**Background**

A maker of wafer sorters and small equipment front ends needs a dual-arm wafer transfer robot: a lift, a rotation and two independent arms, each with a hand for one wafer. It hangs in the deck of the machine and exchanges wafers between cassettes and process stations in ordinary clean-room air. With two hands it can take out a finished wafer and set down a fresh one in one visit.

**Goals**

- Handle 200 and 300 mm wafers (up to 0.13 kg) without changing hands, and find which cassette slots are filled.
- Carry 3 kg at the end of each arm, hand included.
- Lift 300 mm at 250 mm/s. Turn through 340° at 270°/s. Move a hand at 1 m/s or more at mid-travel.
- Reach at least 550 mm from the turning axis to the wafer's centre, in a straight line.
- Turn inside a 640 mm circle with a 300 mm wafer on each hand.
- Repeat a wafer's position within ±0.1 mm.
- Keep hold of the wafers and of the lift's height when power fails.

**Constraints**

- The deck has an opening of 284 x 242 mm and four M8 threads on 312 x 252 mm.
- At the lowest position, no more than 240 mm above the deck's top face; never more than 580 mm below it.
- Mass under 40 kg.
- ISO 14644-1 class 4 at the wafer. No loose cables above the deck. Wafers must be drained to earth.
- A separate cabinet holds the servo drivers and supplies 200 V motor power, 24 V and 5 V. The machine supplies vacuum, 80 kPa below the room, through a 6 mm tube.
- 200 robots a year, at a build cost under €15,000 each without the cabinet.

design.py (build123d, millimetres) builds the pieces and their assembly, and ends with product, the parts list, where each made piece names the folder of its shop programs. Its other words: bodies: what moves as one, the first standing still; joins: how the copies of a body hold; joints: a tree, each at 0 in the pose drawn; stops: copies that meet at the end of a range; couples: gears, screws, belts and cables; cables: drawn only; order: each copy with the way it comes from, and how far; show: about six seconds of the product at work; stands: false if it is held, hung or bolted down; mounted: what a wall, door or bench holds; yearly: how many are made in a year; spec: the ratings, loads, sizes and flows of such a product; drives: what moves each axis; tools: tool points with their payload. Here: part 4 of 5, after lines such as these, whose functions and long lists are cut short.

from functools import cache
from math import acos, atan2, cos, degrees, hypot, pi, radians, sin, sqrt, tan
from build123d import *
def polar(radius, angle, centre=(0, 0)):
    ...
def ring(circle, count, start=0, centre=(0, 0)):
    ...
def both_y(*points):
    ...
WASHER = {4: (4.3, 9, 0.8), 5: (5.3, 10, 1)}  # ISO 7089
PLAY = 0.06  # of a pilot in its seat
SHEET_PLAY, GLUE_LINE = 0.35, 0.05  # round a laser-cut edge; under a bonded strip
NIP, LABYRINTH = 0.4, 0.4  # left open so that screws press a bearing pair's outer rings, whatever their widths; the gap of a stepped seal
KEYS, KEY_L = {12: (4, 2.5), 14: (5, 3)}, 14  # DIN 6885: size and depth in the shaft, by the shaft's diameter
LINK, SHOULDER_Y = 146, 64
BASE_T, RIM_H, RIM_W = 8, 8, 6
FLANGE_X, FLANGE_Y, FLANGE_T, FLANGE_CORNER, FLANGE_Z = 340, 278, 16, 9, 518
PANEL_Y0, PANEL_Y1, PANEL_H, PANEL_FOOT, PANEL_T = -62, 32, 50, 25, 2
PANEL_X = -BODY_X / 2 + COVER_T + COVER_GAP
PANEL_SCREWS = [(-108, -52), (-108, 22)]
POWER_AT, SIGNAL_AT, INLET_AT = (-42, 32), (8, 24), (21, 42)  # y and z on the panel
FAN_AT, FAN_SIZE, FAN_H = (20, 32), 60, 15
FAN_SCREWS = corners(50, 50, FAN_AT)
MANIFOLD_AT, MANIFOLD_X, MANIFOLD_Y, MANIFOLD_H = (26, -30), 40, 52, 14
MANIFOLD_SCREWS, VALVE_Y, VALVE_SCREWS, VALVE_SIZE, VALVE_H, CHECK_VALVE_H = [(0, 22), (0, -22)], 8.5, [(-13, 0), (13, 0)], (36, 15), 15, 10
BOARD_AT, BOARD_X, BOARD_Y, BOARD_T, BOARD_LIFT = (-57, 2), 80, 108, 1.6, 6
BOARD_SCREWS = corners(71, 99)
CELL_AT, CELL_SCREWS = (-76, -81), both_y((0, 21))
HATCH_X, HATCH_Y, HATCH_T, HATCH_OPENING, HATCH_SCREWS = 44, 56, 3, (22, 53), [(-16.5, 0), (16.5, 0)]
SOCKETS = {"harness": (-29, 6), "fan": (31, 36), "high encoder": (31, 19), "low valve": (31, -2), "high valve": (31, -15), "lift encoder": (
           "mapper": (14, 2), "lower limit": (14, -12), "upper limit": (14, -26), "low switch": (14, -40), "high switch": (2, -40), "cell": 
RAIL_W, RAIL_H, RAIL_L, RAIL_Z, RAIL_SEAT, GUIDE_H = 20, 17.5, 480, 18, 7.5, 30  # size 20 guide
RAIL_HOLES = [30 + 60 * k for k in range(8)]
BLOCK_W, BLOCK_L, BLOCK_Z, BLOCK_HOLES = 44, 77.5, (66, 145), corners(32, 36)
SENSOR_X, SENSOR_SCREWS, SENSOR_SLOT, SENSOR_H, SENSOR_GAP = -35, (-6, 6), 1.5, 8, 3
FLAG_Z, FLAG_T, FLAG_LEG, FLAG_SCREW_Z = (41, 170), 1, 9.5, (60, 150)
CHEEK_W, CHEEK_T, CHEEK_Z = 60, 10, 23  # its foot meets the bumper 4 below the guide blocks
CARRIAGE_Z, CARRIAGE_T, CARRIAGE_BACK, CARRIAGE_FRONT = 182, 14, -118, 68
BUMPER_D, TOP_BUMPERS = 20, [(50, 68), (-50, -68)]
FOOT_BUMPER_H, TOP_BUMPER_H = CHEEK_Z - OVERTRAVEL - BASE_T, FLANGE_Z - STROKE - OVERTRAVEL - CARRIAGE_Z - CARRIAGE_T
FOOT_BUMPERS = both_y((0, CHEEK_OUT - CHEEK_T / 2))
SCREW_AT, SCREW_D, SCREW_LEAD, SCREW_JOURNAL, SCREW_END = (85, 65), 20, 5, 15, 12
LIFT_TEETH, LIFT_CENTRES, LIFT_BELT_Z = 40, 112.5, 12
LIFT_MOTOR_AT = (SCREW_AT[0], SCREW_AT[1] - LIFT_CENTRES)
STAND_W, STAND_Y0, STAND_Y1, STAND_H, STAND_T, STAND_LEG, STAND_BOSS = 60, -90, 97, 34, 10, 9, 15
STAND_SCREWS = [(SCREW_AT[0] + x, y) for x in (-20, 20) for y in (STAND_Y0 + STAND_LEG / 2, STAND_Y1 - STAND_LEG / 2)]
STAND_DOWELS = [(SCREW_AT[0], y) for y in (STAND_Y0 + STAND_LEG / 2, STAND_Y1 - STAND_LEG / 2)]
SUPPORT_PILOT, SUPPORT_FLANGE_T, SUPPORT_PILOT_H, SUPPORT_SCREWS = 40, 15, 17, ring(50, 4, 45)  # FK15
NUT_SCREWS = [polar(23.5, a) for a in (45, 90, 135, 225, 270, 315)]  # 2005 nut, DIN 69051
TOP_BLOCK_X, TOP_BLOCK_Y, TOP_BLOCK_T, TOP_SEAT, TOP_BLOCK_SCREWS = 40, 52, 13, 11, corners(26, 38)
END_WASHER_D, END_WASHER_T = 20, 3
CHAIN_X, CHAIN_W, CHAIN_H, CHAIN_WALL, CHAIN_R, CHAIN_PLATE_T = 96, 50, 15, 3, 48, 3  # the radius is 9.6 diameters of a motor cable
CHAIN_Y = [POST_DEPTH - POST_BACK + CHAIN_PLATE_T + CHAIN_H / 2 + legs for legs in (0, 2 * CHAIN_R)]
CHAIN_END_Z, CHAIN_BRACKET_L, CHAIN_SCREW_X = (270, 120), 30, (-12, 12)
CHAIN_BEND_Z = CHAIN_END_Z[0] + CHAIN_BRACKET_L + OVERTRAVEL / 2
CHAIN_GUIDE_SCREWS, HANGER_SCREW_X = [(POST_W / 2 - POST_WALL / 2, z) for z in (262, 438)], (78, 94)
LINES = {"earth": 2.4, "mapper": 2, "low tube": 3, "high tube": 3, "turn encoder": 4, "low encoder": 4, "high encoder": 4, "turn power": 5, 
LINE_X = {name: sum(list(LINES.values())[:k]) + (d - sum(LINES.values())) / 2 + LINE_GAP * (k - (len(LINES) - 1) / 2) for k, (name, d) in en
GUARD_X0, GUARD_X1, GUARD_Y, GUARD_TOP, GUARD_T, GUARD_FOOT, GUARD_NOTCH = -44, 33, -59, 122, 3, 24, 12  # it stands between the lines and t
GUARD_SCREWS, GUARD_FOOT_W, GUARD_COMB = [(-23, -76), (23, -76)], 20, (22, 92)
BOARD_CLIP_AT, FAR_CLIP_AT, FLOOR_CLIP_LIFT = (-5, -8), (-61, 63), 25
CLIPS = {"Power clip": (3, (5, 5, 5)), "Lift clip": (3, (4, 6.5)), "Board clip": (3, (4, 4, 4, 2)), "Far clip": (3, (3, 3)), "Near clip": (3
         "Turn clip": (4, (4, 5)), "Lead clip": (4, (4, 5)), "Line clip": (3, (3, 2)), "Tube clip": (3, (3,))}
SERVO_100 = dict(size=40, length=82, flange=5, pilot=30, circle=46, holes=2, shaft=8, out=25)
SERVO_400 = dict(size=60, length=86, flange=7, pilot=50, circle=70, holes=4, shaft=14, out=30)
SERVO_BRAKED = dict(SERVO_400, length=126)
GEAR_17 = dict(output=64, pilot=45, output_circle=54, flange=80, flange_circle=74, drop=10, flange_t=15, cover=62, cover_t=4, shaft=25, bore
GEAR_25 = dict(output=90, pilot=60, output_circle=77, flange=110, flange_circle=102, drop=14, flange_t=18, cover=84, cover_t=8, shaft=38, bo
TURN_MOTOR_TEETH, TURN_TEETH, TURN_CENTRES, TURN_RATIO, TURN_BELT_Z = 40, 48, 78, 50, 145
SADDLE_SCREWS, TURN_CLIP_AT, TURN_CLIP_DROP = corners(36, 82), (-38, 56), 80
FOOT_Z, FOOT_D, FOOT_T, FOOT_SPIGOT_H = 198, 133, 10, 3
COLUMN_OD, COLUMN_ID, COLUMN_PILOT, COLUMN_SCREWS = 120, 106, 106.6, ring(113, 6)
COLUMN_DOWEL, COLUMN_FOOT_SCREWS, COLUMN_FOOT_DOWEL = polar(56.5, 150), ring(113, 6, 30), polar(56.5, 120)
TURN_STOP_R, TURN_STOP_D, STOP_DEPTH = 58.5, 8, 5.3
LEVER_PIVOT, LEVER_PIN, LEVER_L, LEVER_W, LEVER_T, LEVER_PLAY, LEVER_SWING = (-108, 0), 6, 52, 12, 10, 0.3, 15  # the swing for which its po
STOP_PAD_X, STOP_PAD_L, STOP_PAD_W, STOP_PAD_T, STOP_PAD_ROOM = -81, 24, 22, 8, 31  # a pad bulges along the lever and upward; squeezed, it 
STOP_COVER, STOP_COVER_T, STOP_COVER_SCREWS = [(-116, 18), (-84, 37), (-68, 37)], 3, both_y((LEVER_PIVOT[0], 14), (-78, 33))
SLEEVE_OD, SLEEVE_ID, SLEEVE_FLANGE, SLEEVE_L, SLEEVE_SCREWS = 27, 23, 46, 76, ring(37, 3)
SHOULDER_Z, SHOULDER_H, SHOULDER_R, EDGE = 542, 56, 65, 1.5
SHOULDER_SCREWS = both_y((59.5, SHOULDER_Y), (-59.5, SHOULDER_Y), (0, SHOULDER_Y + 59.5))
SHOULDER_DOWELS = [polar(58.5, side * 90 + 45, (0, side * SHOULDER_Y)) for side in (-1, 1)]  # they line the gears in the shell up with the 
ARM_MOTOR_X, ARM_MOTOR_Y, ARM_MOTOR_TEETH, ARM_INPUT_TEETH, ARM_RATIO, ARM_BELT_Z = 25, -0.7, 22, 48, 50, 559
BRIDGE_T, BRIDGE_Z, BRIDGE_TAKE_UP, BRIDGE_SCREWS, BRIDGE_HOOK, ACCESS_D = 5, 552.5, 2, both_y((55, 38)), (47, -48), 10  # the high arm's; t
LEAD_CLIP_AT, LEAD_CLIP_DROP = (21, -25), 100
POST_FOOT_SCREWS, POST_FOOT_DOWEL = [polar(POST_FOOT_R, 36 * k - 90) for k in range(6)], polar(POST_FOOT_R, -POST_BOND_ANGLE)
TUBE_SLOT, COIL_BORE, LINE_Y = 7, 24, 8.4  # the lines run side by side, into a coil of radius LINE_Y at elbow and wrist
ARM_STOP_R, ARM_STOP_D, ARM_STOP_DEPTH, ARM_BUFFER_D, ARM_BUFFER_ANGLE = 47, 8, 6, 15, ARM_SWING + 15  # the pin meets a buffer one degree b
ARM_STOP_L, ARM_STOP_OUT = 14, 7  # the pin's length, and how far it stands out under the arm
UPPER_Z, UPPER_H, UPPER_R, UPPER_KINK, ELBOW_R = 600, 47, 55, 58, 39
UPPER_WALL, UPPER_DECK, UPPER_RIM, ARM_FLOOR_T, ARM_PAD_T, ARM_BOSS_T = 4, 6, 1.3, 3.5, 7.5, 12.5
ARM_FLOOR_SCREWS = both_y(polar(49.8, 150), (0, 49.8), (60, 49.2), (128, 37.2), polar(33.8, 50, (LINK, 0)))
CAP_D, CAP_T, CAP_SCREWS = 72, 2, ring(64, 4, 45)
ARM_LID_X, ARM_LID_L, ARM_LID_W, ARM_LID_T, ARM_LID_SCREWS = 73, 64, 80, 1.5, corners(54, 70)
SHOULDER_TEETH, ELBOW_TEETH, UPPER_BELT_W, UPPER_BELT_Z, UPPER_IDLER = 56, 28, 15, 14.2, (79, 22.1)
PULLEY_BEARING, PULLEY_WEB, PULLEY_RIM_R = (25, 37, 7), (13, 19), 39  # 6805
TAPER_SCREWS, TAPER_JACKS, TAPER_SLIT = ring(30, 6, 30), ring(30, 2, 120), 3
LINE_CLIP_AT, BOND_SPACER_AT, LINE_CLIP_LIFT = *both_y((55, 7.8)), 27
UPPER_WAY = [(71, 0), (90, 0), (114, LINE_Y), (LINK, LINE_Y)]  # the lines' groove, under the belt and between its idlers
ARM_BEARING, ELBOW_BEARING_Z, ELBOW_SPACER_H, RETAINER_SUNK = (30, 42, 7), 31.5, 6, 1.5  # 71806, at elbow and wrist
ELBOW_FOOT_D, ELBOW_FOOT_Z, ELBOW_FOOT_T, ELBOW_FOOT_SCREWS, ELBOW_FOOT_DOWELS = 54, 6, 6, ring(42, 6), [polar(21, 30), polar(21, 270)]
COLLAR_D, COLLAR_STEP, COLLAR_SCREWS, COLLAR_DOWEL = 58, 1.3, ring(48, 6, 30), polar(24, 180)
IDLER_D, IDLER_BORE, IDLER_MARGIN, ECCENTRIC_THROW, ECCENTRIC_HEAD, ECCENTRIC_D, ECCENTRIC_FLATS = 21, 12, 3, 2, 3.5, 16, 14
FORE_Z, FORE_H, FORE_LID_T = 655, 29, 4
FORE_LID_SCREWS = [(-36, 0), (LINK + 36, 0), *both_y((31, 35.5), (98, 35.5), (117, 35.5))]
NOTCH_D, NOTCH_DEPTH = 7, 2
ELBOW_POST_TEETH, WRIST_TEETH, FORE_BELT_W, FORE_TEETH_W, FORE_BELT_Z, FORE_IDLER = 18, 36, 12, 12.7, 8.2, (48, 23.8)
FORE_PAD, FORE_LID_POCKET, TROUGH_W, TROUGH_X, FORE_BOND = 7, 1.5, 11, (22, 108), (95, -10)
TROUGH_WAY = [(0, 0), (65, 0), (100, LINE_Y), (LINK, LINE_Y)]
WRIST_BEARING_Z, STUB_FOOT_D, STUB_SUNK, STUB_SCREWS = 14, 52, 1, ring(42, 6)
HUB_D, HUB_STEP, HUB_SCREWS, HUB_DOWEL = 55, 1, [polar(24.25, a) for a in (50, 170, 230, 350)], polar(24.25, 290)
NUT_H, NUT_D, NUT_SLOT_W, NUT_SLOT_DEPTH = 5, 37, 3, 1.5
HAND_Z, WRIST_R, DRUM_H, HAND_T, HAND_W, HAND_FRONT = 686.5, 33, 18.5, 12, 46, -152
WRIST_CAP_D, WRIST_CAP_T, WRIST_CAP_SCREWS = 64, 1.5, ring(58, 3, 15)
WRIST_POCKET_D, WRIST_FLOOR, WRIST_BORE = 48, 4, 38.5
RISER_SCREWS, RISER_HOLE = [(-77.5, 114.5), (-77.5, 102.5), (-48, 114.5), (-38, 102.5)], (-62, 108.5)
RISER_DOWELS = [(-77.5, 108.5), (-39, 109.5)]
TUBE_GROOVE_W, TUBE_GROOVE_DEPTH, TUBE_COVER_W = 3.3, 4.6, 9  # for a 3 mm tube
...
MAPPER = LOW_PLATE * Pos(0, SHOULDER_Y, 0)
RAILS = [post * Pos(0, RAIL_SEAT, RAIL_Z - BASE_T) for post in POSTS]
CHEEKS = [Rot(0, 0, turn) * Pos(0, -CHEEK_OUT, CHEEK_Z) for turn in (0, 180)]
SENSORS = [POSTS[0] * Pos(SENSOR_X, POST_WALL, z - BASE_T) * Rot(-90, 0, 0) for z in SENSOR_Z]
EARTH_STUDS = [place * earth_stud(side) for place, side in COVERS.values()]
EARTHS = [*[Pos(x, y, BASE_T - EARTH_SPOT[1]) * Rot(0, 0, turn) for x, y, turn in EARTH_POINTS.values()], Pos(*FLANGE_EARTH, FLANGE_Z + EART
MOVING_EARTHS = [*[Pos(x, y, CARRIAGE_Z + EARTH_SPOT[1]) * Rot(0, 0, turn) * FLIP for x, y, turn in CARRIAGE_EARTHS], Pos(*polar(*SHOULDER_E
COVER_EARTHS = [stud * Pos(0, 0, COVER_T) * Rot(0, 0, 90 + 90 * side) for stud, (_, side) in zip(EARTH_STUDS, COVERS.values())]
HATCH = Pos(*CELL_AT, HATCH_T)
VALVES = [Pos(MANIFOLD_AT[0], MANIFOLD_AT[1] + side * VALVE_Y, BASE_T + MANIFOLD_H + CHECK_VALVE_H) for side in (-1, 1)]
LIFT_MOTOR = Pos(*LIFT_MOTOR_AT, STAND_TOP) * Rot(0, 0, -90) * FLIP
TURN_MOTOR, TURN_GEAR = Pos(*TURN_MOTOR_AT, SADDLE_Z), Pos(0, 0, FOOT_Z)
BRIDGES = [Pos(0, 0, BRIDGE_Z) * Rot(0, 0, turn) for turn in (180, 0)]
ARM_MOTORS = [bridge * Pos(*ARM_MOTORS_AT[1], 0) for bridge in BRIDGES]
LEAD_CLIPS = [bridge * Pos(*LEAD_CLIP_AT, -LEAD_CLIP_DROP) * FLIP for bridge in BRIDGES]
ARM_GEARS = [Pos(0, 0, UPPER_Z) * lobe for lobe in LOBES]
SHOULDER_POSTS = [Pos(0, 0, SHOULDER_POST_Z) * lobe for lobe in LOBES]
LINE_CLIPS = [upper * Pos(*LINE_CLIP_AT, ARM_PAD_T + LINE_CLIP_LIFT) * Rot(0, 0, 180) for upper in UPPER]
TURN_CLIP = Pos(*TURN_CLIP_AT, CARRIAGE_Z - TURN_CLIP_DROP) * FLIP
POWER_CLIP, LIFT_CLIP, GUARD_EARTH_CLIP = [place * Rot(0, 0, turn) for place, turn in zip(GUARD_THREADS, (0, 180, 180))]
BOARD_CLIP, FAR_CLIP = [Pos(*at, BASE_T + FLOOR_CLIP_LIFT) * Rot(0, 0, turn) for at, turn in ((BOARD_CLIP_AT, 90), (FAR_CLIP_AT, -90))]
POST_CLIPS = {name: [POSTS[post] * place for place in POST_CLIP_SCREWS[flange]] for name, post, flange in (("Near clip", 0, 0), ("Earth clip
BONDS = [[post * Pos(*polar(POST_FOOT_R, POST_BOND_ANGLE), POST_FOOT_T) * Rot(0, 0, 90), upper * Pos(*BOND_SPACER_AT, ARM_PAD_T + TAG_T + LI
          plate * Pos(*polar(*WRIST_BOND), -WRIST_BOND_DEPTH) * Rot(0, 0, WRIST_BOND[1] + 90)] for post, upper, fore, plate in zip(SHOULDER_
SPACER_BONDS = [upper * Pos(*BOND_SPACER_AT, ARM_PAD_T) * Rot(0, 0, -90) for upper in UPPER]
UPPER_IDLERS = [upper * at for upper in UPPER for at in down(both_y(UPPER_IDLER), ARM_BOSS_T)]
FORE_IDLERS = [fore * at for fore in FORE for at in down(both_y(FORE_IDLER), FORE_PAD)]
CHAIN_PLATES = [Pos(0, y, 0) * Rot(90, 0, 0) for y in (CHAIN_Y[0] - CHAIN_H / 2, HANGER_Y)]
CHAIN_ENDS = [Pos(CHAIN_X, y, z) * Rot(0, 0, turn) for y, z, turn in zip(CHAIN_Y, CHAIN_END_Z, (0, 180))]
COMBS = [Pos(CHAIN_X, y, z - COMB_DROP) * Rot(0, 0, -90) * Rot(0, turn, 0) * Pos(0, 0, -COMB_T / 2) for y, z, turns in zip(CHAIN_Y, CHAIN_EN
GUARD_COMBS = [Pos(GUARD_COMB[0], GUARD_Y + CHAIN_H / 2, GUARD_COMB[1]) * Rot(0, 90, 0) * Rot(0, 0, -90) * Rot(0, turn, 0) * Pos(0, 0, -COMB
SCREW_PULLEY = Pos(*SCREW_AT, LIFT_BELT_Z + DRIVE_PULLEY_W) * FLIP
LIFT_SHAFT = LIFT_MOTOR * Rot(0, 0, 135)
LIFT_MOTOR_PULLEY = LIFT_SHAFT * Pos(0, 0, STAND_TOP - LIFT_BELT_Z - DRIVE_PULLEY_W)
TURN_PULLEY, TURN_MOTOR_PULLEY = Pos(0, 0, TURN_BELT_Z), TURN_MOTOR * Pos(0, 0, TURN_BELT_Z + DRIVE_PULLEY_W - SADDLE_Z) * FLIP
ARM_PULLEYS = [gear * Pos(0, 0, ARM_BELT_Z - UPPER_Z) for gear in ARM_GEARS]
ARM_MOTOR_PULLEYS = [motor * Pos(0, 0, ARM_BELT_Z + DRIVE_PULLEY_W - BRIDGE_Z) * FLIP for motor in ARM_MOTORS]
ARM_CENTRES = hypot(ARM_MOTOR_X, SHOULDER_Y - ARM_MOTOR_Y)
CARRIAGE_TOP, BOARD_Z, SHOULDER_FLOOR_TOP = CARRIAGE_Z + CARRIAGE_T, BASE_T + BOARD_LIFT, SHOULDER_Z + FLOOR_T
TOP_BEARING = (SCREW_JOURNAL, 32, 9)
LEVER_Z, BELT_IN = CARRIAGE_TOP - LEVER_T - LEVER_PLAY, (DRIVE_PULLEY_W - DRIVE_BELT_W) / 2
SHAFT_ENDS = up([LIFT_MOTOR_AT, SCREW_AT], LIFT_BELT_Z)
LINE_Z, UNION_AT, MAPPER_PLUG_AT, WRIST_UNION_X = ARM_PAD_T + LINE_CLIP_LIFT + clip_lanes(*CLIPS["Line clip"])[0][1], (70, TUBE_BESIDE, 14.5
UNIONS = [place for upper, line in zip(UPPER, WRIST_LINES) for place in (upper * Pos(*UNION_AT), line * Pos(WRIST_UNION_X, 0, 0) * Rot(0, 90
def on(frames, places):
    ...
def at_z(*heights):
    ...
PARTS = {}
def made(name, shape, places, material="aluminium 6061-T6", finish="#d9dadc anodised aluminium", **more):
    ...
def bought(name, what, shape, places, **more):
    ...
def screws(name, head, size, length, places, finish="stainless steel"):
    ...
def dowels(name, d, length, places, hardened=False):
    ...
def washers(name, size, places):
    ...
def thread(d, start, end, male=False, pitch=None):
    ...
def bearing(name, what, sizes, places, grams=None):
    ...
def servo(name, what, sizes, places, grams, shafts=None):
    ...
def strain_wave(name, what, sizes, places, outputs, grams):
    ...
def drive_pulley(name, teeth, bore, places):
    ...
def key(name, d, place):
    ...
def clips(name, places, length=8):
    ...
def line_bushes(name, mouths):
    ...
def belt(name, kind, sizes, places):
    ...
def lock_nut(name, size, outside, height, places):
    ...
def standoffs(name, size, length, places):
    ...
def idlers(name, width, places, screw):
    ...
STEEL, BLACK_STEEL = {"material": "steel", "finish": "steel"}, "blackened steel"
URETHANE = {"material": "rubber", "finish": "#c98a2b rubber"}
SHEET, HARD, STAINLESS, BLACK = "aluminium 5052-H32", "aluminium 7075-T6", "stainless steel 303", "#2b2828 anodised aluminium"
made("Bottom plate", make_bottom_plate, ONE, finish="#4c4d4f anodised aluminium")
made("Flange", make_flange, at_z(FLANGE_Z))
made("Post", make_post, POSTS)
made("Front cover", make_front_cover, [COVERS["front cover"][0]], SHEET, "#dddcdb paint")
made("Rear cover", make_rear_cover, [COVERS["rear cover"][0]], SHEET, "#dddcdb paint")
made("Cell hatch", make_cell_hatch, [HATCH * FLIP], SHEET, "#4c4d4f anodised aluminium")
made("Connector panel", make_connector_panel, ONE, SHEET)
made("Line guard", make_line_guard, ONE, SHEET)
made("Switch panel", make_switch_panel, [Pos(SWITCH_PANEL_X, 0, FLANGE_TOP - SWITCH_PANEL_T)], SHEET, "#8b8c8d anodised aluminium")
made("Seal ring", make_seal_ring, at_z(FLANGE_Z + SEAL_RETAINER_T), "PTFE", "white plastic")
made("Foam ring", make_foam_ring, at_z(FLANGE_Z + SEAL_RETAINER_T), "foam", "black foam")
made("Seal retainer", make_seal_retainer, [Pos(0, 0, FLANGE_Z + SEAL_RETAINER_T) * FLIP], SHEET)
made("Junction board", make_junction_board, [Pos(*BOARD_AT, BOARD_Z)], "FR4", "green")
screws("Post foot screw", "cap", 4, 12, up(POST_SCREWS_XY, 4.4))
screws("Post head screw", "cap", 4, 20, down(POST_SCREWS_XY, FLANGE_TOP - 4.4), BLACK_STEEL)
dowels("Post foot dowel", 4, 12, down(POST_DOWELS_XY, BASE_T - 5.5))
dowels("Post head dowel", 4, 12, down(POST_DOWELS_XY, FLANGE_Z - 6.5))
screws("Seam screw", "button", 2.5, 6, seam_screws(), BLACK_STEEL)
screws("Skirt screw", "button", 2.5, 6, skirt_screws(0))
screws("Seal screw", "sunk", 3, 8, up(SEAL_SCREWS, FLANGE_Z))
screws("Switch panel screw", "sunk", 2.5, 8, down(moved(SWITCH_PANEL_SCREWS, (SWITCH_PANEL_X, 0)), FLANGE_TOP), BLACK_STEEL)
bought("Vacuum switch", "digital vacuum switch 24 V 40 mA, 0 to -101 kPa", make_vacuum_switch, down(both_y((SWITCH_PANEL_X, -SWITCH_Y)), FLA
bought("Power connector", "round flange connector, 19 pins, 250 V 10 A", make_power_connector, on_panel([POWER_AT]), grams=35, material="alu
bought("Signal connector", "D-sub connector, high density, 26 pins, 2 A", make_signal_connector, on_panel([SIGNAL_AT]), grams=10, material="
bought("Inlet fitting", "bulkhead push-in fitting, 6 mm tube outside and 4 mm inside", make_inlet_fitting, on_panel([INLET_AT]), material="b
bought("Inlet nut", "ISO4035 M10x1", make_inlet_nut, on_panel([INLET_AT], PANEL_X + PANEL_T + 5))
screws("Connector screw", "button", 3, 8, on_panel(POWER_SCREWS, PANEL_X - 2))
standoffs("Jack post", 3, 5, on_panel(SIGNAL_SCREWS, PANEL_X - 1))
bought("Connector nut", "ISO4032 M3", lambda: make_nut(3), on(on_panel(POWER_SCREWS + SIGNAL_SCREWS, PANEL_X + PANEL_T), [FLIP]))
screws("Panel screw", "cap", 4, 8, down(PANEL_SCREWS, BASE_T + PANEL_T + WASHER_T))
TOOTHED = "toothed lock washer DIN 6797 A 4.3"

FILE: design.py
bought("Panel washer", TOOTHED, make_toothed_washer, down(PANEL_SCREWS, BASE_T + PANEL_T), **STEEL)
# Each earth terminal lies on a toothed washer, and that on bare metal
bought("Earth washer", TOOTHED, make_toothed_washer, EARTHS + MOVING_EARTHS + COVER_EARTHS, **STEEL)
bought("Earth terminal", "crimp ring terminal M4 for 1.5 mm2", lambda: make_ring_terminal(4, LUG_T, LUG_L, LUG_D), on(EARTHS + MOVING_EARTHS + COVER_EARTHS, at_z(WASHER_T)), material="copper", finish="tin")
screws("Earth screw", "cap", 4, 8, on(EARTHS + MOVING_EARTHS, at_z(WASHER_T + LUG_T)))
bought("Earth stud", "STUD M4x10", make_earth_stud, EARTH_STUDS)
bought("Earth nut", "ISO10511 M4", lambda: make_nut(4), on(COVER_EARTHS, at_z(WASHER_T + LUG_T)))
bought("Fan", "fan 60 x 15, 24 V 2 W", make_fan, down([FAN_AT], BASE_T), grams=45, material="plastic", finish="black plastic")
screws("Fan screw", "cap", 4, 20, down(FAN_SCREWS, BASE_T + FAN_H))
bought("Manifold", "two-station valve manifold with push-in fittings", make_manifold, down([MANIFOLD_AT], BASE_T), grams=70, material="aluminium", finish="aluminium",
       threads=[thread(3, (x, y, MANIFOLD_H), (x, y, MANIFOLD_H - 7)) for x, y in both_y(*moved(VALVE_SCREWS, (0, VALVE_Y)))])
screws("Manifold screw", "cap", 4, 20, down(moved(MANIFOLD_SCREWS, MANIFOLD_AT), BASE_T + MANIFOLD_H))
# A blade sucks while its valve has no current, and lets go only while the coil is on; the check valve keeps its vacuum if the supply fails
bought("Check valve", "sandwich check valve for vacuum, in the supply port of a manifold's station", make_check_valve, VALVES, grams=12, material="aluminium", finish="aluminium")
bought("Valve", "3-port solenoid valve for vacuum, normally open, 24 V 1 W", make_valve, VALVES, grams=30, material="plastic", finish="#d8d4c4 plastic")
screws("Valve screw", "cap", 3, 30, on(VALVES, down(VALVE_SCREWS, VALVE_H)))
standoffs("Board spacer", 3, BOARD_LIFT, down(moved(BOARD_SCREWS, BOARD_AT), BASE_T))
screws("Board screw", "button", 3, 6, down(moved(BOARD_SCREWS, BOARD_AT), BOARD_Z + BOARD_T))
bought("Cell holder", "snap-in holder for a 1/2 AA cell, with spring contacts, lead and plug", make_cell_holder, [HATCH], grams=5, material="plastic", finish="black plastic")
screws("Cell holder screw", "button", 3, 5, on([HATCH], down(CELL_SCREWS, 2)))
screws("Hatch screw", "sunk", 3, 8, up(moved(HATCH_SCREWS, CELL_AT), 0))
bought("Cell", "primary lithium cell ER14250, 3.6 V 1.2 Ah", make_cell, on([HATCH], at_z(CELL_Z)), grams=10, material="steel", finish="#5a3f8c plastic")
screws("Guard screw", "button", 4, 10, down(GUARD_SCREWS, BASE_T + GUARD_T))
standoffs("Floor clip spacer", 3, FLOOR_CLIP_LIFT, down([BOARD_CLIP_AT, FAR_CLIP_AT], BASE_T))
clips("Power clip", [POWER_CLIP], 6)
clips("Lift clip", [LIFT_CLIP], 6)
clips("Board clip", [BOARD_CLIP])
clips("Near clip", POST_CLIPS["Near clip"])
clips("Far clip", [FAR_CLIP, *POST_CLIPS["Far clip"]])
clips("Earth clip", [GUARD_EARTH_CLIP, *POST_CLIPS["Earth clip"]])
line_bushes("Lead bush", on(POSTS[:1], LEAD_HOLES))

# Lift
made("Lift stand", make_lift_stand, at_z(BASE_T))
made("Top block", make_top_block, [Pos(*SCREW_AT, FLANGE_Z - TOP_BLOCK_T)])
made("Cheek", make_cheek, CHEEKS)
made("Carriage plate", make_carriage_plate, at_z(CARRIAGE_Z))
made("Saddle", make_saddle, [TURN_MOTOR])
made("Limit flag", make_limit_flag, CHEEKS[:1], "steel DC01", "zinc steel")
screws("Flag screw", "button", 3, 6, on(CHEEKS[:1], flag_screws(-FLAG_T)))
made("Chain guide", make_chain_guide, CHAIN_PLATES[:1], SHEET)
made("Chain hanger", make_chain_hanger, CHAIN_PLATES[1:], SHEET)
made("Cable comb", make_cable_comb, COMBS + GUARD_COMBS, "acetal (POM)", "black plastic")
bought("Chain end", "plastic cable chain 50 x 15, bend radius 48, 305 long: an end bracket with half of the links", make_chain_end, CHAIN_ENDS, grams=55, material="PA6", finish="black plastic",
       threads=[thread(3, place.position, inner.position) for place, inner in zip(on_chain_end(), on_chain_end(-CHAIN_WALL))])
screws("Chain screw", "button", 3, 6, on(CHAIN_ENDS, on_chain_end(CHAIN_PLATE_T)))
screws("Chain guide screw", "button", 4, 10, on(CHAIN_PLATES[:1], up(CHAIN_GUIDE_SCREWS, 0)))
screws("Hanger screw", "sunk", 4, 10, on(at_z(CARRIAGE_Z), hanger_screws(HANGER_Y - CHAIN_PLATE_T)))
screws("Comb screw", "button", 3, 20, on((COMBS + GUARD_COMBS)[1::2], across_comb(CHAIN_H / 2)))
GUIDE = "linear guide size 20, rail 480 long with two blocks"
bought("Rail", GUIDE, make_rail, RAILS, grams=1060, **STEEL)
bought("Guide block", GUIDE, make_guide_block, on(RAILS, at_z(*[z - RAIL_Z for z in BLOCK_Z])), grams=300, threads=[thread(5, (x, GUIDE_H, z), (x, GUIDE_H - BLOCK_THREAD, z)) for x, z in BLOCK_HOLES], **STEEL)
screws("Rail screw", "cap", 5, 16, on(RAILS, [Pos(0, RAIL_H - 8.5, z) * Rot(-90, 0, 0) for z in RAIL_HOLES]))
screws("Block screw", "cap", 5, 10, on(CHEEKS, block_screws(CHEEK_T - 5)))
screws("Cheek screw", "cap", 5, 20, down(CHEEK_SCREWS_XY, CARRIAGE_TOP))
dowels("Cheek dowel", 4, 12, down(CHEEK_DOWELS_XY, CARRIAGE_Z - 6.5))
screws("Saddle screw", "cap", 5, 25, down(moved(SADDLE_SCREWS, TURN_MOTOR_AT), CARRIAGE_TOP + WASHER[5][2]))
washers("Saddle washer", 5, down(moved(SADDLE_SCREWS, TURN_MOTOR_AT), CARRIAGE_TOP))
bought("Limit sensor", "inductive proximity sensor 24 V 10 mA, side sensing to 4 mm, with slotted holes", make_limit_sensor, SENSORS, grams=8, material="plastic", finish="orange plastic")
screws("Sensor screw", "button", 3, 12, on(SENSORS, down([(0, y) for y in SENSOR_SCREWS], SENSOR_H)))
for name, height, places in (("Foot bumper", FOOT_BUMPER_H, down(FOOT_BUMPERS, BASE_T)), ("Top bumper", TOP_BUMPER_H, down(TOP_BUMPERS, CARRIAGE_TOP))):
    bought(name, f"urethane bumper {BUMPER_D} x {height}, 90 Shore A, with M5 stud", lambda height=height: make_bumper(height), places, grams=8, threads=[thread(5, (0, 0, 0), (0, 0, -7), True)], **URETHANE)
BALL_SCREW, SUPPORT = "ball screw 20 x 5, grade C5, with flanged nut", "support unit FK15 with paired angular contact bearings"
bought("Ball screw", BALL_SCREW, make_ball_screw, down([SCREW_AT], 0), grams=1080,
       threads=[thread(SCREW_JOURNAL, (0, 0, SCREW_THREAD[0]), (0, 0, SCREW_THREAD[1]), True, 1), thread(5, (0, 0, LIFT_BELT_Z), (0, 0, LIFT_BELT_Z + END_THREAD))], **STEEL)
bought("Ball nut", BALL_SCREW, make_ball_nut, down([SCREW_AT], CARRIAGE_Z), grams=320, **STEEL)
screws("Ball nut screw", "cap", 6, 20, up(moved(NUT_SCREWS, SCREW_AT), CARRIAGE_Z - BALL_NUT_FLANGE_T))
bought("Support housing", SUPPORT, make_support_housing, down([SCREW_AT], BOSS_TOP), grams=300, material="steel", finish=BLACK_STEEL)
bought("Support rings", SUPPORT, make_support_rings, down([SCREW_AT], BOSS_TOP), grams=50, **STEEL)
screws("Support screw", "cap", 5, 20, down(moved(SUPPORT_SCREWS, SCREW_AT), BOSS_TOP + SUPPORT_FLANGE_T - 6))
lock_nut("Screw lock nut", SCREW_JOURNAL, 25, SCREW_NUT_H, up([SCREW_AT], SUPPORT_Z))
bearing("Top bearing", "BEARING 6002", TOP_BEARING, down([SCREW_AT], TOP_BEARING_Z))
screws("Top block screw", "cap", 4, 20, down(moved(TOP_BLOCK_SCREWS, SCREW_AT), FLANGE_TOP - 4.4))
screws("Stand screw", "cap", 4, 12, up(STAND_SCREWS, 4.4))
dowels("Stand dowel", 4, 12, down(STAND_DOWELS, BASE_T - 5.5))
servo("Lift motor", "AC servo motor 400 W 200 V 2.5 A, 1.27 N m, with 24 V brake and absolute encoder", SERVO_BRAKED, [LIFT_MOTOR], 1600, [LIFT_SHAFT])
screws("Lift motor screw", "cap", 4, 25, on([LIFT_MOTOR], up(servo_screws(SERVO_BRAKED), -SERVO_BRAKED["flange"])))
washers("Lift motor washer", 4, on([LIFT_MOTOR], down(servo_screws(SERVO_BRAKED), STAND_T)))
bought("Lift motor nut", "ISO10511 M4", lambda: make_nut(4), on([LIFT_MOTOR], down(servo_screws(SERVO_BRAKED), STAND_T + WASHER[4][2])))
drive_pulley("Lift motor pulley", LIFT_TEETH, SERVO_BRAKED["shaft"], [LIFT_MOTOR_PULLEY])
drive_pulley("Screw pulley", LIFT_TEETH, SCREW_END, [SCREW_PULLEY])
key("Lift motor key", SERVO_BRAKED["shaft"], LIFT_SHAFT * Pos(0, 0, SERVO_BRAKED["out"] - KEY_L / 2 - 1))
key("Screw key", SCREW_END, Pos(*SCREW_AT, LIFT_BELT_Z + KEY_L / 2 + 1))
bought("End washer", f"countersunk shaft end washer {END_WASHER_D} x {END_WASHER_T} for M5", make_end_washer, SHAFT_ENDS, **STEEL)
screws("End screw", "sunk", 5, 12, on(SHAFT_ENDS, at_z(END_WASHER_T)))
belt("Lift belt", "HTD 345-3M-9", (LIFT_TEETH, LIFT_TEETH, LIFT_CENTRES), [Pos(*LIFT_MOTOR_AT, LIFT_BELT_Z + BELT_IN) * Rot(0, 0, 90)])

# Rotation
made("Column foot", make_column_foot, at_z(FOOT_Z))
made("Column", make_column, at_z(COLUMN_Z), finish="#8f9392 anodised aluminium")
made("Cable sleeve", make_cable_sleeve, at_z(COLUMN_Z), "acetal (POM)", "white plastic")
strain_wave("Turn gear", "strain wave reducer size 25, 50:1, hollow shaft, with crossed roller bearing", GEAR_25, [TURN_GEAR], [TURN_GEAR], 2100)
screws("Turn gear screw", "cap", 4, 25, up(gear_screws(GEAR_25, "flange"), FOOT_Z - GEAR_25["drop"] - GEAR_25["flange_t"]))
servo("Turn motor", "AC servo motor 400 W 200 V 2.5 A, 1.27 N m, with absolute encoder", SERVO_400, [TURN_MOTOR], 1100)
screws("Turn motor screw", "cap", 4, 14, on([TURN_MOTOR], up(servo_screws(SERVO_400), -SERVO_400["flange"])))
standoffs("Turn clip spacer", 4, TURN_CLIP_DROP, up([TURN_CLIP_AT], CARRIAGE_Z))
clips("Turn clip", [TURN_CLIP], 10)
drive_pulley("Turn motor pulley", TURN_MOTOR_TEETH, SERVO_400["shaft"], [TURN_MOTOR_PULLEY])
drive_pulley("Turn pulley", TURN_TEETH, GEAR_25["shaft"], [TURN_PULLEY])
key("Turn motor key", SERVO_400["shaft"], TURN_MOTOR * Pos(0, 0, SERVO_400["out"] - KEY_L / 2 - 1))
belt("Turn belt", "HTD 288-3M-9", (TURN_MOTOR_TEETH, TURN_TEETH, TURN_CENTRES), [Pos(*TURN_MOTOR_AT, TURN_BELT_Z + BELT_IN)])
screws("Foot screw", "cap", 4, 20, down(gear_screws(GEAR_25, "output"), COLUMN_Z))
dowels("Foot dowel", 4, 12, down([gear_dowel(GEAR_25)], FOOT_Z - 4.5))
dowels("Turn stop pin", TURN_STOP_D, 16, down([TURN_STOP_AT], COLUMN_Z - 16), hardened=True)
made("Stop lever", make_stop_lever, at_z(LEVER_Z), "structural steel S355", "zinc steel")
made("Stop cover", make_stop_cover, at_z(CARRIAGE_TOP), SHEET)
dowels("Lever pin", LEVER_PIN, 18, down([LEVER_PIVOT], CARRIAGE_Z - 0.5), hardened=True)
bought("Stop pad", f"urethane buffer pad {STOP_PAD_L} x {STOP_PAD_W} x {STOP_PAD_T}, 95 Shore A", make_stop_pad, down(both_y((STOP_PAD_X, (LEVER_W + STOP_PAD_W) / 2)), LEVER_Z), **URETHANE)
screws("Stop cover screw", "button", 3, 8, down(STOP_COVER_SCREWS, CARRIAGE_TOP + STOP_COVER_T))
screws("Column foot screw", "cap", 4, 16, up(COLUMN_FOOT_SCREWS, FOOT_Z + 4.4))
dowels("Column dowel", 3, 10, down([COLUMN_FOOT_DOWEL], COLUMN_Z - 4.5) + down([COLUMN_DOWEL], COLUMN_Z + COLUMN_L - 5.5))
screws("Sleeve screw", "cap", 3, 8, down(SLEEVE_SCREWS, COLUMN_Z + 3))

# Shoulder
made("Shoulder", make_shoulder, at_z(SHOULDER_Z))
made("Shoulder floor", make_shoulder_floor, at_z(SHOULDER_Z))
made("Motor bridge", make_motor_bridge, BRIDGES)
made("Shoulder post", make_shoulder_post, SHOULDER_POSTS, STAINLESS, "stainless steel")
made("Shoulder pulley", make_shoulder_pulley, ARM_GEARS, HARD, "#77756c anodised aluminium")
made("Taper bush", make_taper_bush, ARM_GEARS, STAINLESS, "stainless steel")
screws("Column head screw", "sunk", 4, 16, down(COLUMN_SCREWS, SHOULDER_FLOOR_TOP))
screws("Shoulder screw", "cap", 3, 35, down(SHOULDER_SCREWS, SHOULDER_Z + SHOULDER_H - 18), BLACK_STEEL)
dowels("Shoulder dowel", 4, 12, down(SHOULDER_DOWELS, SHOULDER_FLOOR_TOP - 5.5))
screws("Bridge screw", "cap", 4, 14, on(BRIDGES, up(BRIDGE_SCREWS, -WASHER[4][2])))
washers("Bridge washer", 4, on(BRIDGES, up(BRIDGE_SCREWS, 0)))
bought("Access plug", f"silicone blanking plug {ACCESS_D}", lambda: make_dowel(ACCESS_D + PLAY, 4), down(both_bridges(*BRIDGE_SCREWS, BRIDGE_HOOK), SHOULDER_Z), material="silicone", finish="grey rubber")
standoffs("Lead clip spacer", 4, LEAD_CLIP_DROP, on(BRIDGES, up([LEAD_CLIP_AT], 0)))
clips("Lead clip", LEAD_CLIPS, 10)
bought("Arm buffer", f"urethane disc {ARM_BUFFER_D} x {ARM_STOP_DEPTH}, 90 Shore A", lambda: make_ring(0, ARM_BUFFER_D, ARM_STOP_DEPTH), on(LOBES, down(ARM_BUFFERS, SHOULDER_Z + SHOULDER_H - ARM_STOP_DEPTH)), **URETHANE)
screws("Shoulder post screw", "sunk", 4, 10, on(LOBES, up(POST_FOOT_SCREWS, SHOULDER_Z)))
dowels("Shoulder post dowel", 4, 8, on(SHOULDER_POSTS, down([POST_FOOT_DOWEL], -4)), hardened=True)
screws("Shoulder pulley screw", "cap", 3, 12, on(ARM_GEARS, down(TAPER_SCREWS, TAPER_TOP)))

bearing("Pulley bearing", "BEARING 6805", PULLEY_BEARING, on(ARM_GEARS, at_z(PULLEY_BEARING_Z)))
line_bushes("Tube bush", on(ARM_GEARS, at_z(TAPER_TOP)))
strain_wave("Arm gear", "strain wave reducer size 17, 50:1, hollow shaft, with crossed roller bearing", GEAR_17, ARM_GEARS, UPPER, 1000)
screws("Arm gear screw", "cap", 3, 20, on(ARM_GEARS, up(gear_screws(GEAR_17, "flange"), -GEAR_17["drop"] - GEAR_17["flange_t"])))
servo("Arm motor", "AC servo motor 100 W 200 V 1.1 A, 0.32 N m, to 6000 rpm, with absolute encoder", SERVO_100, ARM_MOTORS, 450)
screws("Arm motor screw", "cap", 4, 10, on(ARM_MOTORS, up(servo_screws(SERVO_100), -SERVO_100["flange"])))
drive_pulley("Arm motor pulley", ARM_MOTOR_TEETH, SERVO_100["shaft"], ARM_MOTOR_PULLEYS)
drive_pulley("Arm pulley", ARM_INPUT_TEETH, GEAR_17["shaft"], ARM_PULLEYS)
belt("Arm belt", "HTD 246-3M-9", (ARM_MOTOR_TEETH, ARM_INPUT_TEETH, ARM_CENTRES), [Pos(x, y, ARM_BELT_Z + BELT_IN) * Rot(0, 0, degrees(atan2(side * SHOULDER_Y - y, -x))) for side, (x, y) in zip((-1, 1), ARM_MOTORS_AT)])

# Upper arms and elbows
made("Upper arm", make_upper_arm, UPPER)
made("Arm floor", make_arm_floor, UPPER)
made("Shoulder cap", make_shoulder_cap, on(UPPER, at_z(UPPER_H)), SHEET)
made("Arm lid", make_arm_lid, on(UPPER, [Pos(ARM_LID_X, 0, UPPER_H - ARM_LID_T)]), SHEET)
made("Elbow shaft", make_elbow_shaft, TURNING_ELBOWS, HARD, "#55565a anodised aluminium")
made("Elbow spacer", make_elbow_spacer, on(TURNING_ELBOWS, at_z(ELBOW_BEARING_Z + ARM_BEARING[2])), STAINLESS, "stainless steel")
made("Elbow sleeve", make_elbow_sleeve, on(ELBOWS, at_z(ELBOW_BEARING_Z + ARM_BEARING[2])), STAINLESS, "stainless steel")
made("Bearing retainer", make_bearing_retainer, [place for elbow, wrist in zip(TURNING_ELBOWS, WRIST) for place in (elbow * Pos(0, 0, ELBOW_TOP), wrist * Pos(0, 0, WRIST_TOP))])
made("Elbow post", make_elbow_post, ELBOWS, HARD, "#77756c anodised aluminium", threads=[thread(ARM_BEARING[0], (0, 0, ELBOW_THREAD[0]), (0, 0, ELBOW_THREAD[1]), True, 1)])
made("Eccentric", make_eccentric, on(UPPER_IDLERS, at_z(UPPER_BELT_W + IDLER_MARGIN)) + on(FORE_IDLERS, at_z(FORE_BELT_W + IDLER_MARGIN)), STAINLESS, "stainless steel")
MATCHED = "sealed angular contact ball bearing 71806, 30 x 42 x 7, of a pair matched back to back with light preload"
bearing("Elbow bearing", MATCHED, ARM_BEARING, on(ELBOWS, at_z(ELBOW_BEARING_Z, ELBOW_TOP - ARM_BEARING[2])), 25)
made("Elbow nut", make_elbow_nut, on(ELBOWS, at_z(ELBOW_TOP)), STAINLESS, "stainless steel", threads=[thread(ARM_BEARING[0], (0, 0, 0), (0, 0, NUT_H), pitch=1)])
bought("Elbow bush", "flanged polymer bush 12 x 14 x 9", make_elbow_bush, on(ELBOWS, at_z(ELBOW_POST_TOP)), material="PA6", finish="dark grey plastic")
screws("Arm floor screw", "sunk", 3, 10, on(UPPER, up(ARM_FLOOR_SCREWS, 0)))
screws("Arm output screw", "cap", 3, 10, on(UPPER, down(gear_screws(GEAR_17, "output"), ARM_PAD_T - 3.3)))
dowels("Arm output dowel", 3, 10, on(UPPER, down([gear_dowel(GEAR_17)], -4.5)))
dowels("Arm stop pin", ARM_STOP_D, ARM_STOP_L, on(UPPER, down([(ARM_STOP_R, 0)], -ARM_STOP_OUT)), hardened=True)
screws("Elbow post screw", "sunk", 4, 12, on(ELBOWS, up(ELBOW_FOOT_SCREWS, 0)))
dowels("Elbow post dowel", 3, 10, on(ELBOWS, down(ELBOW_FOOT_DOWELS, ELBOW_FOOT_Z - 4.5)))
screws("Cap screw", "button", 2.5, 6, on(UPPER, down(CAP_SCREWS, UPPER_H + CAP_T)))
screws("Arm lid screw", "button", 2.5, 6, on(UPPER, down(moved(ARM_LID_SCREWS, (ARM_LID_X, 0)), UPPER_H)))
idlers("Upper idler", UPPER_BELT_W, UPPER_IDLERS, 30)
standoffs("Line clip spacer", 3, LINE_CLIP_LIFT, on(LINE_CLIPS, at_z(-LINE_CLIP_LIFT)))
clips("Line clip", LINE_CLIPS[:1])
clips("Tube clip", LINE_CLIPS[1:])
standoffs("Bond spacer", 3, LINE_CLIP_LIFT, on(SPACER_BONDS, at_z(TAG_T)))
bought("Bond tag", "crimp ring terminal M3 for 0.14 to 0.5 mm2", lambda: make_ring_terminal(3, TAG_T, TAG_L, TAG_D), [*BONDS[0], SPACER_BONDS[0], *BONDS[1], SPACER_BONDS[1]], material="copper", finish="tin")
screws("Bond screw", "button", 3, 5, on(BONDS[0] + BONDS[1], at_z(TAG_T)))
bought("Tube union", "in-line barbed union for 3 mm tube", lambda: make_ring(1.2, UNION_D, UNION_L), UNIONS, material="brass", finish="nickel")
bought("Mapper plug", "keyed in-line miniature plug and socket, 3 pins", lambda: make_dowel(MAPPER_PLUG_D, MAPPER_PLUG_L), [UPPER[0] * Pos(*MAPPER_PLUG_AT)], grams=2, material="plastic", finish="black plastic")
belt("Upper belt", "520-5GT-15", (SHOULDER_TEETH, ELBOW_TEETH, LINK, UPPER_BELT_W, UPPER_IDLER), on(UPPER, at_z(UPPER_BELT_Z)))

# Forearms and wrists
made("Forearm", make_forearm, FORE)
made("Forearm lid", make_forearm_lid, on(FORE, at_z(FORE_TUB_H)))
made("Wrist stub", make_wrist_stub, on(FORE, [Pos(LINK, 0, STUB_Z)]), STAINLESS, "stainless steel", threads=[thread(ARM_BEARING[0], (0, 0, STUB_THREAD[0]), (0, 0, STUB_THREAD[1]), True, 1)])
made("Wrist pulley", make_wrist_pulley, WRIST, HARD, "#55565a anodised aluminium")
bearing("Wrist bearing", MATCHED, ARM_BEARING, on(WRIST, at_z(WRIST_BEARING_Z, WRIST_TOP - ARM_BEARING[2])), 25)
made("Wrist nut", make_wrist_nut, on(FORE, [Pos(LINK, 0, WRIST_TOP)]), HARD, "aluminium", threads=[thread(ARM_BEARING[0], (0, 0, 0), (0, 0, NUT_H), pitch=1)])
screws("Collar screw", "sunk", 3, 12, on(FORE, down(COLLAR_SCREWS, FORE_PAD)))
dowels("Collar dowel", 3, 8, on(FORE, down([COLLAR_DOWEL], -4.5 - NIP)), hardened=True)
screws("Stub screw", "sunk", 3, 6, on(FORE, up(moved(STUB_SCREWS, ELBOW), 0)))
screws("Forearm lid screw", "button", 3, 8, on(FORE, down(FORE_LID_SCREWS, FORE_H - NOTCH_DEPTH)))
idlers("Fore idler", FORE_BELT_W, FORE_IDLERS, 25)
belt("Fore belt", "430-5GT-12", (ELBOW_POST_TEETH, WRIST_TEETH, LINK, FORE_BELT_W, FORE_IDLER), on(FORE, at_z(FORE_BELT_Z + 0.35)))

# Hands
made("Wrist drum", make_wrist_drum, HAND[:1])
made("Low hand", make_low_hand, [LOW_PLATE])
made("High wrist", make_high_wrist, HAND[1:])
made("Riser", make_riser, WRIST_PLATES[1:])
made("High hand", make_high_hand, [HIGH_PLATE])
made("Wrist cap", make_wrist_cap, WRIST_PLATES, SHEET)
bought("Blade", "vacuum wafer blade of black static-dissipative alumina, 240 x 36 x 2.5, with closed channel", make_blade, ROOTS, grams=85, material="ceramic", finish="#2b2828 plastic")
made("Low tube cover", make_low_tube_cover, on([LOW_PLATE], at_z(GLUE_LINE)), SHEET)
made("High tube cover", make_high_tube_cover, on([HIGH_PLATE], at_z(GLUE_LINE)), SHEET)
made("Wrist tube cover", make_wrist_tube_cover, on(HAND[1:], at_z(GLUE_LINE)), SHEET)
made("Blade clamp", make_blade_clamp, on(ROOTS, at_z(BLADE_T)), SHEET, "#c6c9cc anodised aluminium")
made("Mapper body", make_mapper_body, [MAPPER], finish=BLACK)
made("Mapper lid", make_mapper_lid, on([MAPPER], at_z(MAPPER_H)), SHEET, BLACK)
screws("Low wrist screw", "cap", 3, 30, on([LOW_PLATE], down(HUB_SCREWS, WRIST_FLOOR)))
screws("High wrist screw", "cap", 3, 12, on(HAND[1:], down(HUB_SCREWS, WRIST_FLOOR)))
dowels("Low wrist dowel", 3, 26, on(HAND[:1], down([HUB_DOWEL], -4.5 - NIP)), hardened=True)
dowels("High wrist dowel", 3, 8, on(HAND[1:], down([HUB_DOWEL], -4.5 - NIP)), hardened=True)
dowels("Riser dowel", 4, 30, on(WRIST_PLATES[1:], down(RISER_DOWELS, -5.5)))
screws("Wrist cap screw", "button", 2.5, 6, on(WRIST_PLATES, down(WRIST_CAP_SCREWS, WRIST_CAP_T)))
screws("Riser screw", "cap", 3, 35, on([HIGH_PLATE], down(RISER_SCREWS, HAND_T - 3.3)), BLACK_STEEL)
screws("Blade screw", "sunk", 2.5, 10, on(ROOTS, down(ROOT_SCREWS, SEAT_DEPTH)))
bought("Blade ring", "ORING 6x1", make_o_ring, on(ROOTS, [Pos(PORT_X, 0, -RING_GROOVE / 2)]), material="rubber FKM")
bought("Blade fitting", "barbed elbow M3 for 3 mm tube", make_elbow_fitting, on(ROOTS, [Pos(PORT_X, 0, TUBE_GROOVE_DEPTH + SEAT_DEPTH - HAND_T)]), material="brass", finish="nickel",
       threads=[thread(3, (0, 0, 0), (0, 0, 2.5), True)])
screws("Tongue screw", "sunk", 3, 10, on([MAPPER], down(TONGUE_SCREWS, MAPPER_H)))
screws("Mapper lid screw", "sunk", 2, 5, on([MAPPER], down(MAPPER_LID_SCREWS, HAND_T)))
bought("Mapping amplifier", "fibre sensor amplifier 24 V 30 mA, with plug-in lead", make_amplifier, on([MAPPER], down([AMPLIFIER_AT], MAPPER_FLOOR)), grams=8, material="plastic", finish="dark grey plastic")
bought("Fibre head", "side-view through-beam fibre head", make_fibre_head, on([MAPPER], down(both_y((EAR_X, FIBRE_Y)), MAPPER_H - FIBRE_HEAD / 2)), grams=1, material="steel", finish=BLACK_STEEL)


def copies(name):
    shape, places, _ = PARTS[name]
    return [place * shape() for place in places]


def every(*names):
    return [f"{name}-{k + 1}" for name in names for k in range(len(PARTS[name][1]))]


def of_side(side, *names):
    """The first half of a piece's copies belongs to the low arm and the near post, the second to the others."""
    return [copy for name in names for copy in (lambda row: row[side * len(row) // 2:(side + 1) * len(row) // 2])(every(name))]


# ---------------------------------------------------------------- cables and tubes

X, Y, Z = [1, 0, 0], [0, 1, 0], [0, 0, 1]
BELOW, BACK, NEAR = [0, 0, -1], [-1, 0, 0], [0, -1, 0]


def way_of(frame, local):
    return [round(v, 5) for v in (frame * Pos(*local)).position - frame.position]


def spot(frame, x=0, y=0, z=0):
    return [round(v, 3) for v in (frame * Pos(x, y, z)).position]


def run(body, *points, frame=Location()):
    """Corners of a cable's way on one body; a fourth number is that bend's radius."""
    return [(body, Vector(spot(frame, *p[:3])), p[3] if len(p) > 3 else None) for p in points]


def stations(d, way):
    """The ends of the straights, with the bends rounded to a little over three diameters."""
    headings = [(b[1] - a[1]).normalized() for a, b in zip(way, way[1:])]
    through = [station(*way[0][:2], headings[0])]
    for (body, corner, radius), before, after in zip(way[1:], headings, headings[1:]):
        reach = max((radius or 3.15 * d) * tan(radians(before.get_angle(after)) / 2), 1.5)
        through += [station(body, corner - before * reach, before), station(body, corner + after * reach, after)]
    return through + [station(*way[-1][:2], headings[-1])]


def station(body, point, heading):
    return [body, [round(v, 2) for v in point], [round(v, 4) for v in heading]]


def cable(d, finish, *ways):
    """Each way is a row of corners, or of ready stations."""
    through = [point for way in ways for point in (stations(d, way) if isinstance(way[0], tuple) else way)]
    return {"d": d, "finish": finish, "through": [point for before, point in zip([None] + through, through) if not before or (Vector(before[1]) - Vector(point[1])).length > 0.3]}


def wound(bodies, frame, steps, shape):
    """Stations on a spiral: shape gives radius, angle and z for 0 to 1, and the bodies share its length."""
    at = lambda t: (lambda radius, angle, z: (frame * Pos(*polar(radius, angle), z)).position)(*shape(t))
    return [station(bodies[k * len(bodies) // (steps + 1)], at(k / steps), (at(k / steps + 1e-4) - at(k / steps - 1e-4)).normalized()) for k in range(steps + 1)]


def eased(t):
    return t * t * (3 - 2 * t)

def socket(name, height):
    x, y = moved([SOCKETS[name]], BOARD_AT)[0]
    return [(x, y, BOARD_Z + BOARD_T), (x, y, height)]


def plug(servo, side, entry):
    """The last two corners into a servo's plug; entry 1 comes from the shaft's end."""
    x, y, z = side * plug_x(servo["size"]), servo["size"] / 2 + 4.5, PLUG_Z - servo["length"] + entry * PLUG_L / 2
    return [(x, y, z + entry * 10), (x, y, z)]


def power_pin(dy, dz, to_x):
    return [(x, POWER_AT[0] + dy, POWER_AT[1] + dz) for x in (PANEL_X + 11, to_x)]


def port(name, height, slant=0):
    """Out of the manifold and up."""
    x, y, z = MANIFOLD_AT[0] - MANIFOLD_X / 2 - 4, MANIFOLD_AT[1] + MANIFOLD_PORTS[name], BASE_T + 9
    return [(x, y, z), (x - 10 + slant / 3, y, z), (x - 10 - 2 * slant / 3, y, height)]


def held(clip, place, lane, way):
    """A corner before and one behind a clip, for a line that passes it along a way."""
    screw, row = CLIPS[clip]
    return sorted((tuple(spot(place, side * (screw + 1 + 1.6 * row[lane]), *clip_lanes(screw, row)[lane])) for side in (1, -1)), key=lambda corner: Vector(corner).dot(Vector(way)))


def up_the_post(clip, lane, height):
    """From a corner at a height, through the four clips."""
    start, end = held(clip, POST_CLIPS[clip][0], lane, Z)[0], held(clip, POST_CLIPS[clip][-1], lane, Z)[1]
    return [(*start[:2], height), end]


LANE_Y, BEHIND_MOTOR = GUARD_Y + CHAIN_H / 2, (65, -82)
LANE_Z = {name: GUARD_COMB[1] - x for name, x in LINE_X.items()}
DIP_Z = {name: 95 - sum(list(LINES.values())[:k]) - d / 2 for k, (name, d) in enumerate(LINES.items())}
SLEEVE_CORE = dict(zip(("mapper", "earth", "high tube", "low tube"), ring(5.4, 4, 30)))  # the motors' leads lie round these


def chain_bend(x):
    return wound(["frame"], Pos(x, CHAIN_Y[0] + CHAIN_R, CHAIN_BEND_Z) * Rot(0, 90, 0), 4, lambda t: (CHAIN_R, 270 - 180 * t, 0))


def chain_links(x):
    fixed, moving = [run(body, (x, y, z + CHAIN_BRACKET_L)) for body, y, z in zip(("frame", "carriage"), CHAIN_Y, CHAIN_END_Z)]
    return cable(CHAIN_H, "black plastic", [station(*fixed[0][:2], Z), *chain_bend(x), station(*moving[0][:2], BELOW)])


def up_the_chain(name, start):
    """Along the guard and through its comb, between post and lift motor, and over the chain's bend."""
    x, y, z = CHAIN_X + LINE_X[name], BEHIND_MOTOR[1], LANE_Z[name]
    return [run("frame", *start, (sum(BEHIND_MOTOR) - LANE_Y, LANE_Y, z), (*BEHIND_MOTOR, z), (x, y, z), (x, y, 180), (x, CHAIN_Y[0], 225), (x, CHAIN_Y[0], CHAIN_BEND_Z)), chain_bend(x)]


def from_the_chain(name):
    x = CHAIN_X + LINE_X[name]
    return run("carriage", (x, CHAIN_Y[1], CHAIN_END_Z[1] + CHAIN_BRACKET_L), (x, CHAIN_Y[1], DIP_Z[name]))


def from_connector(name, dy, dz, lane):
    (x, y, z), behind = held("Power clip", POWER_CLIP, lane, X)
    return power_pin(dy, dz, 6 * lane - 106) + [(x + 3 * lane - 6, y, z), behind, (10, LANE_Y, LANE_Z[name])]


def from_board(name, lane, *between):
    (x, _, z), rise = held("Board clip", BOARD_CLIP, lane, NEAR)[0], BOARD_CLIP_AT[1] - 18
    return socket(name, z) + [(x, y, z) for y in (*between, BOARD_CLIP_AT[1] + 11, rise)] + [(x, y, LANE_Z[name]) for y in (rise, LANE_Y)]


def to_lift_motor(start, lane, *between):
    (x, y, _), end = [spot(LIFT_MOTOR, *corner) for corner in plug(SERVO_BRAKED, 2 * lane - 1, 1)]
    _, clip_y, z = held("Lift clip", LIFT_CLIP, lane, X)[0]
    return cable(CLIPS["Lift clip"][1][lane], (SIGNAL, POWER)[lane], run("frame", *start, *[(corner, clip_y, z) for corner in between], (x, y, z), end))


def to_turn_motor(name, start, lane):
    (x, y, _), end = [spot(TURN_MOTOR, *corner) for corner in plug(SERVO_400, 2 * lane - 1, 1)]
    before = held("Turn clip", TURN_CLIP, lane, BACK)[0]
    return cable(LINES[name], (SIGNAL, POWER)[lane], *up_the_chain(name, start), from_the_chain(name) + run("carriage", (46 - 6 * lane, CHAIN_Y[1], DIP_Z[name]), (before[0] + 5 - 4 * lane, *before[1:]), (x + 20, *before[1:]), (x, y, before[2]), end))


def up_the_sleeve(name, x, y):
    return from_the_chain(name) + run("carriage", (x, y, DIP_Z[name]), (x, y, COLUMN_Z - SLEEVE_L - 10)) + run("turn", (x, y, COLUMN_Z + 20))


def to_arm_motor(name, start, k, lane, radius, angle):
    """In the column it winds a turn and a half, which takes the rotation's twist and lets the shoulder be lifted; a clip under the motor keeps both from the plug."""
    d, (x, y, z), (reach, depth) = LINES[name], plug(SERVO_100, 2 * lane - 1, -1)[1], clip_lanes(*CLIPS["Lead clip"])[lane]
    outer, clip_z, low = reach - LEAD_CLIP_AT[1], -LEAD_CLIP_DROP - depth, COLUMN_Z + 20 - BRIDGE_Z
    spiral = lambda t: (radius + (outer - radius) * eased(t), angle + (630 - angle) * t, low + (clip_z - low) * t * (2 - t))
    return cable(d, (SIGNAL, POWER)[lane], *up_the_chain(name, start), up_the_sleeve(name, *spot(BRIDGES[k], *polar(radius, angle))[:2]), wound(["turn"], BRIDGES[k], 12, spiral),
                 run("turn", (0, -outer, clip_z), (LEAD_CLIP_AT[0] + 21.5 + 3.5 * lane, -outer, clip_z), (ARM_MOTOR_X + x, ARM_MOTOR_Y + y, clip_z + 16), (ARM_MOTOR_X + x, ARM_MOTOR_Y + y, z), frame=BRIDGES[k]))


POST_LINE_Z = SHOULDER_POST_Z + 1


def under_the_cap(k, beside, *ending):
    """Up the shoulder post, and in a slack turn under the cap to corners in the upper arm."""
    b, z = beside, LINE_Z
    return (run("turn", (0, b, POST_LINE_Z), (0, b, UPPER_Z - 10), frame=LOBES[k])
            + run(f"{list(SIDES)[k]} shoulder", (0, b, 15), (0, b, z), (24 + b, b, z, 12 + b), (24 + b, -26 - b, z, 12 + b), (-24 - b, -26 - b, z, 24 + b), (-24 - b, 24 + b, z, 24 + b), (16 + 0.4 * b, 24 + b, z, 20 + b),
                  *ending, frame=UPPER[k]))


def to_the_lid(name, start, k, beside, end_x, end_z):
    """From the housing to the upper arm's clip, and down into a union or plug."""
    (x, y), b = SLEEVE_CORE[name], beside
    return [*up_the_chain(name, start), up_the_sleeve(name, x, y) + run("turn", (x, y, POST_LINE_Z - 130)) + run("turn", (-34, b, POST_LINE_Z - 80), (-34, b, POST_LINE_Z), frame=LOBES[k])
            + under_the_cap(k, b, (42 + 0.4 * b, b, LINE_Z, 20 - b), (end_x, b, LINE_Z), (end_x, b, end_z))]


COIL_TURNS, COIL_TOP, COIL_END, FLOOR_LINE_Z, TROUGH_LINE_Z = 4.5, 24, 57, 4.3, 4.7


def through_the_elbow(k, beside, start, *ending):
    """From the upper arm's floor along the forearm's trough. A coil in the elbow post winds and unwinds with the joint, so that nothing is twisted."""
    arm, radius, z = list(SIDES)[k], LINE_Y + beside, FLOOR_LINE_Z
    pitch = (COIL_TOP - z) / COIL_TURNS
    into_neck = lambda t: (LINE_Y * (1 - t ** 3 * (4 - 3 * t)) + beside, 270 - 180 * t * (2 - t), COIL_TOP + pitch * t + (COIL_END - COIL_TOP - pitch) * t ** 1.5 if t > 0 else COIL_TOP + pitch * t)
    *trough, to_the_stub = [(x, y + beside, TROUGH_LINE_Z, 30) for x, y in TROUGH_WAY[1:]]
    return [run(f"{arm} shoulder", *start, *[(x, y + beside, z, 30) for x, y in UPPER_WAY[1:]], frame=UPPER[k]),
            wound([f"{arm} shoulder"], ELBOWS[k], int(4 * COIL_TURNS), lambda t: (radius, 90 - 360 * COIL_TURNS * t, z + (COIL_TOP - z) * t)), wound([f"{arm} shoulder"], ELBOWS[k], 4, into_neck),
            run(f"{arm} elbow", (0, beside, 15), (0, beside, FORE_TUB_H - 0.4), (28, beside, FORE_TUB_H - 0.4), (50, beside, TROUGH_LINE_Z), *trough, *(ending or [to_the_stub]), frame=FORE[k])]


def through_the_wrist(k, beside, end):
    """The like coil in the wrist stub, up to the frame 'end'."""
    arm, wrist = list(SIDES)[k], FORE[k] * Pos(LINK, 0, 0)
    last = (wrist.inverse() * end).position
    sweep = 4 * 360 + (90 - degrees(atan2(last.Y, last.X))) % 360
    return wound([f"{arm} elbow", f"{arm} wrist"], wrist, 20, lambda t: (LINE_Y + beside, 90 - sweep * t, TROUGH_LINE_Z + (last.Z - TROUGH_LINE_Z) * t))[:-1]
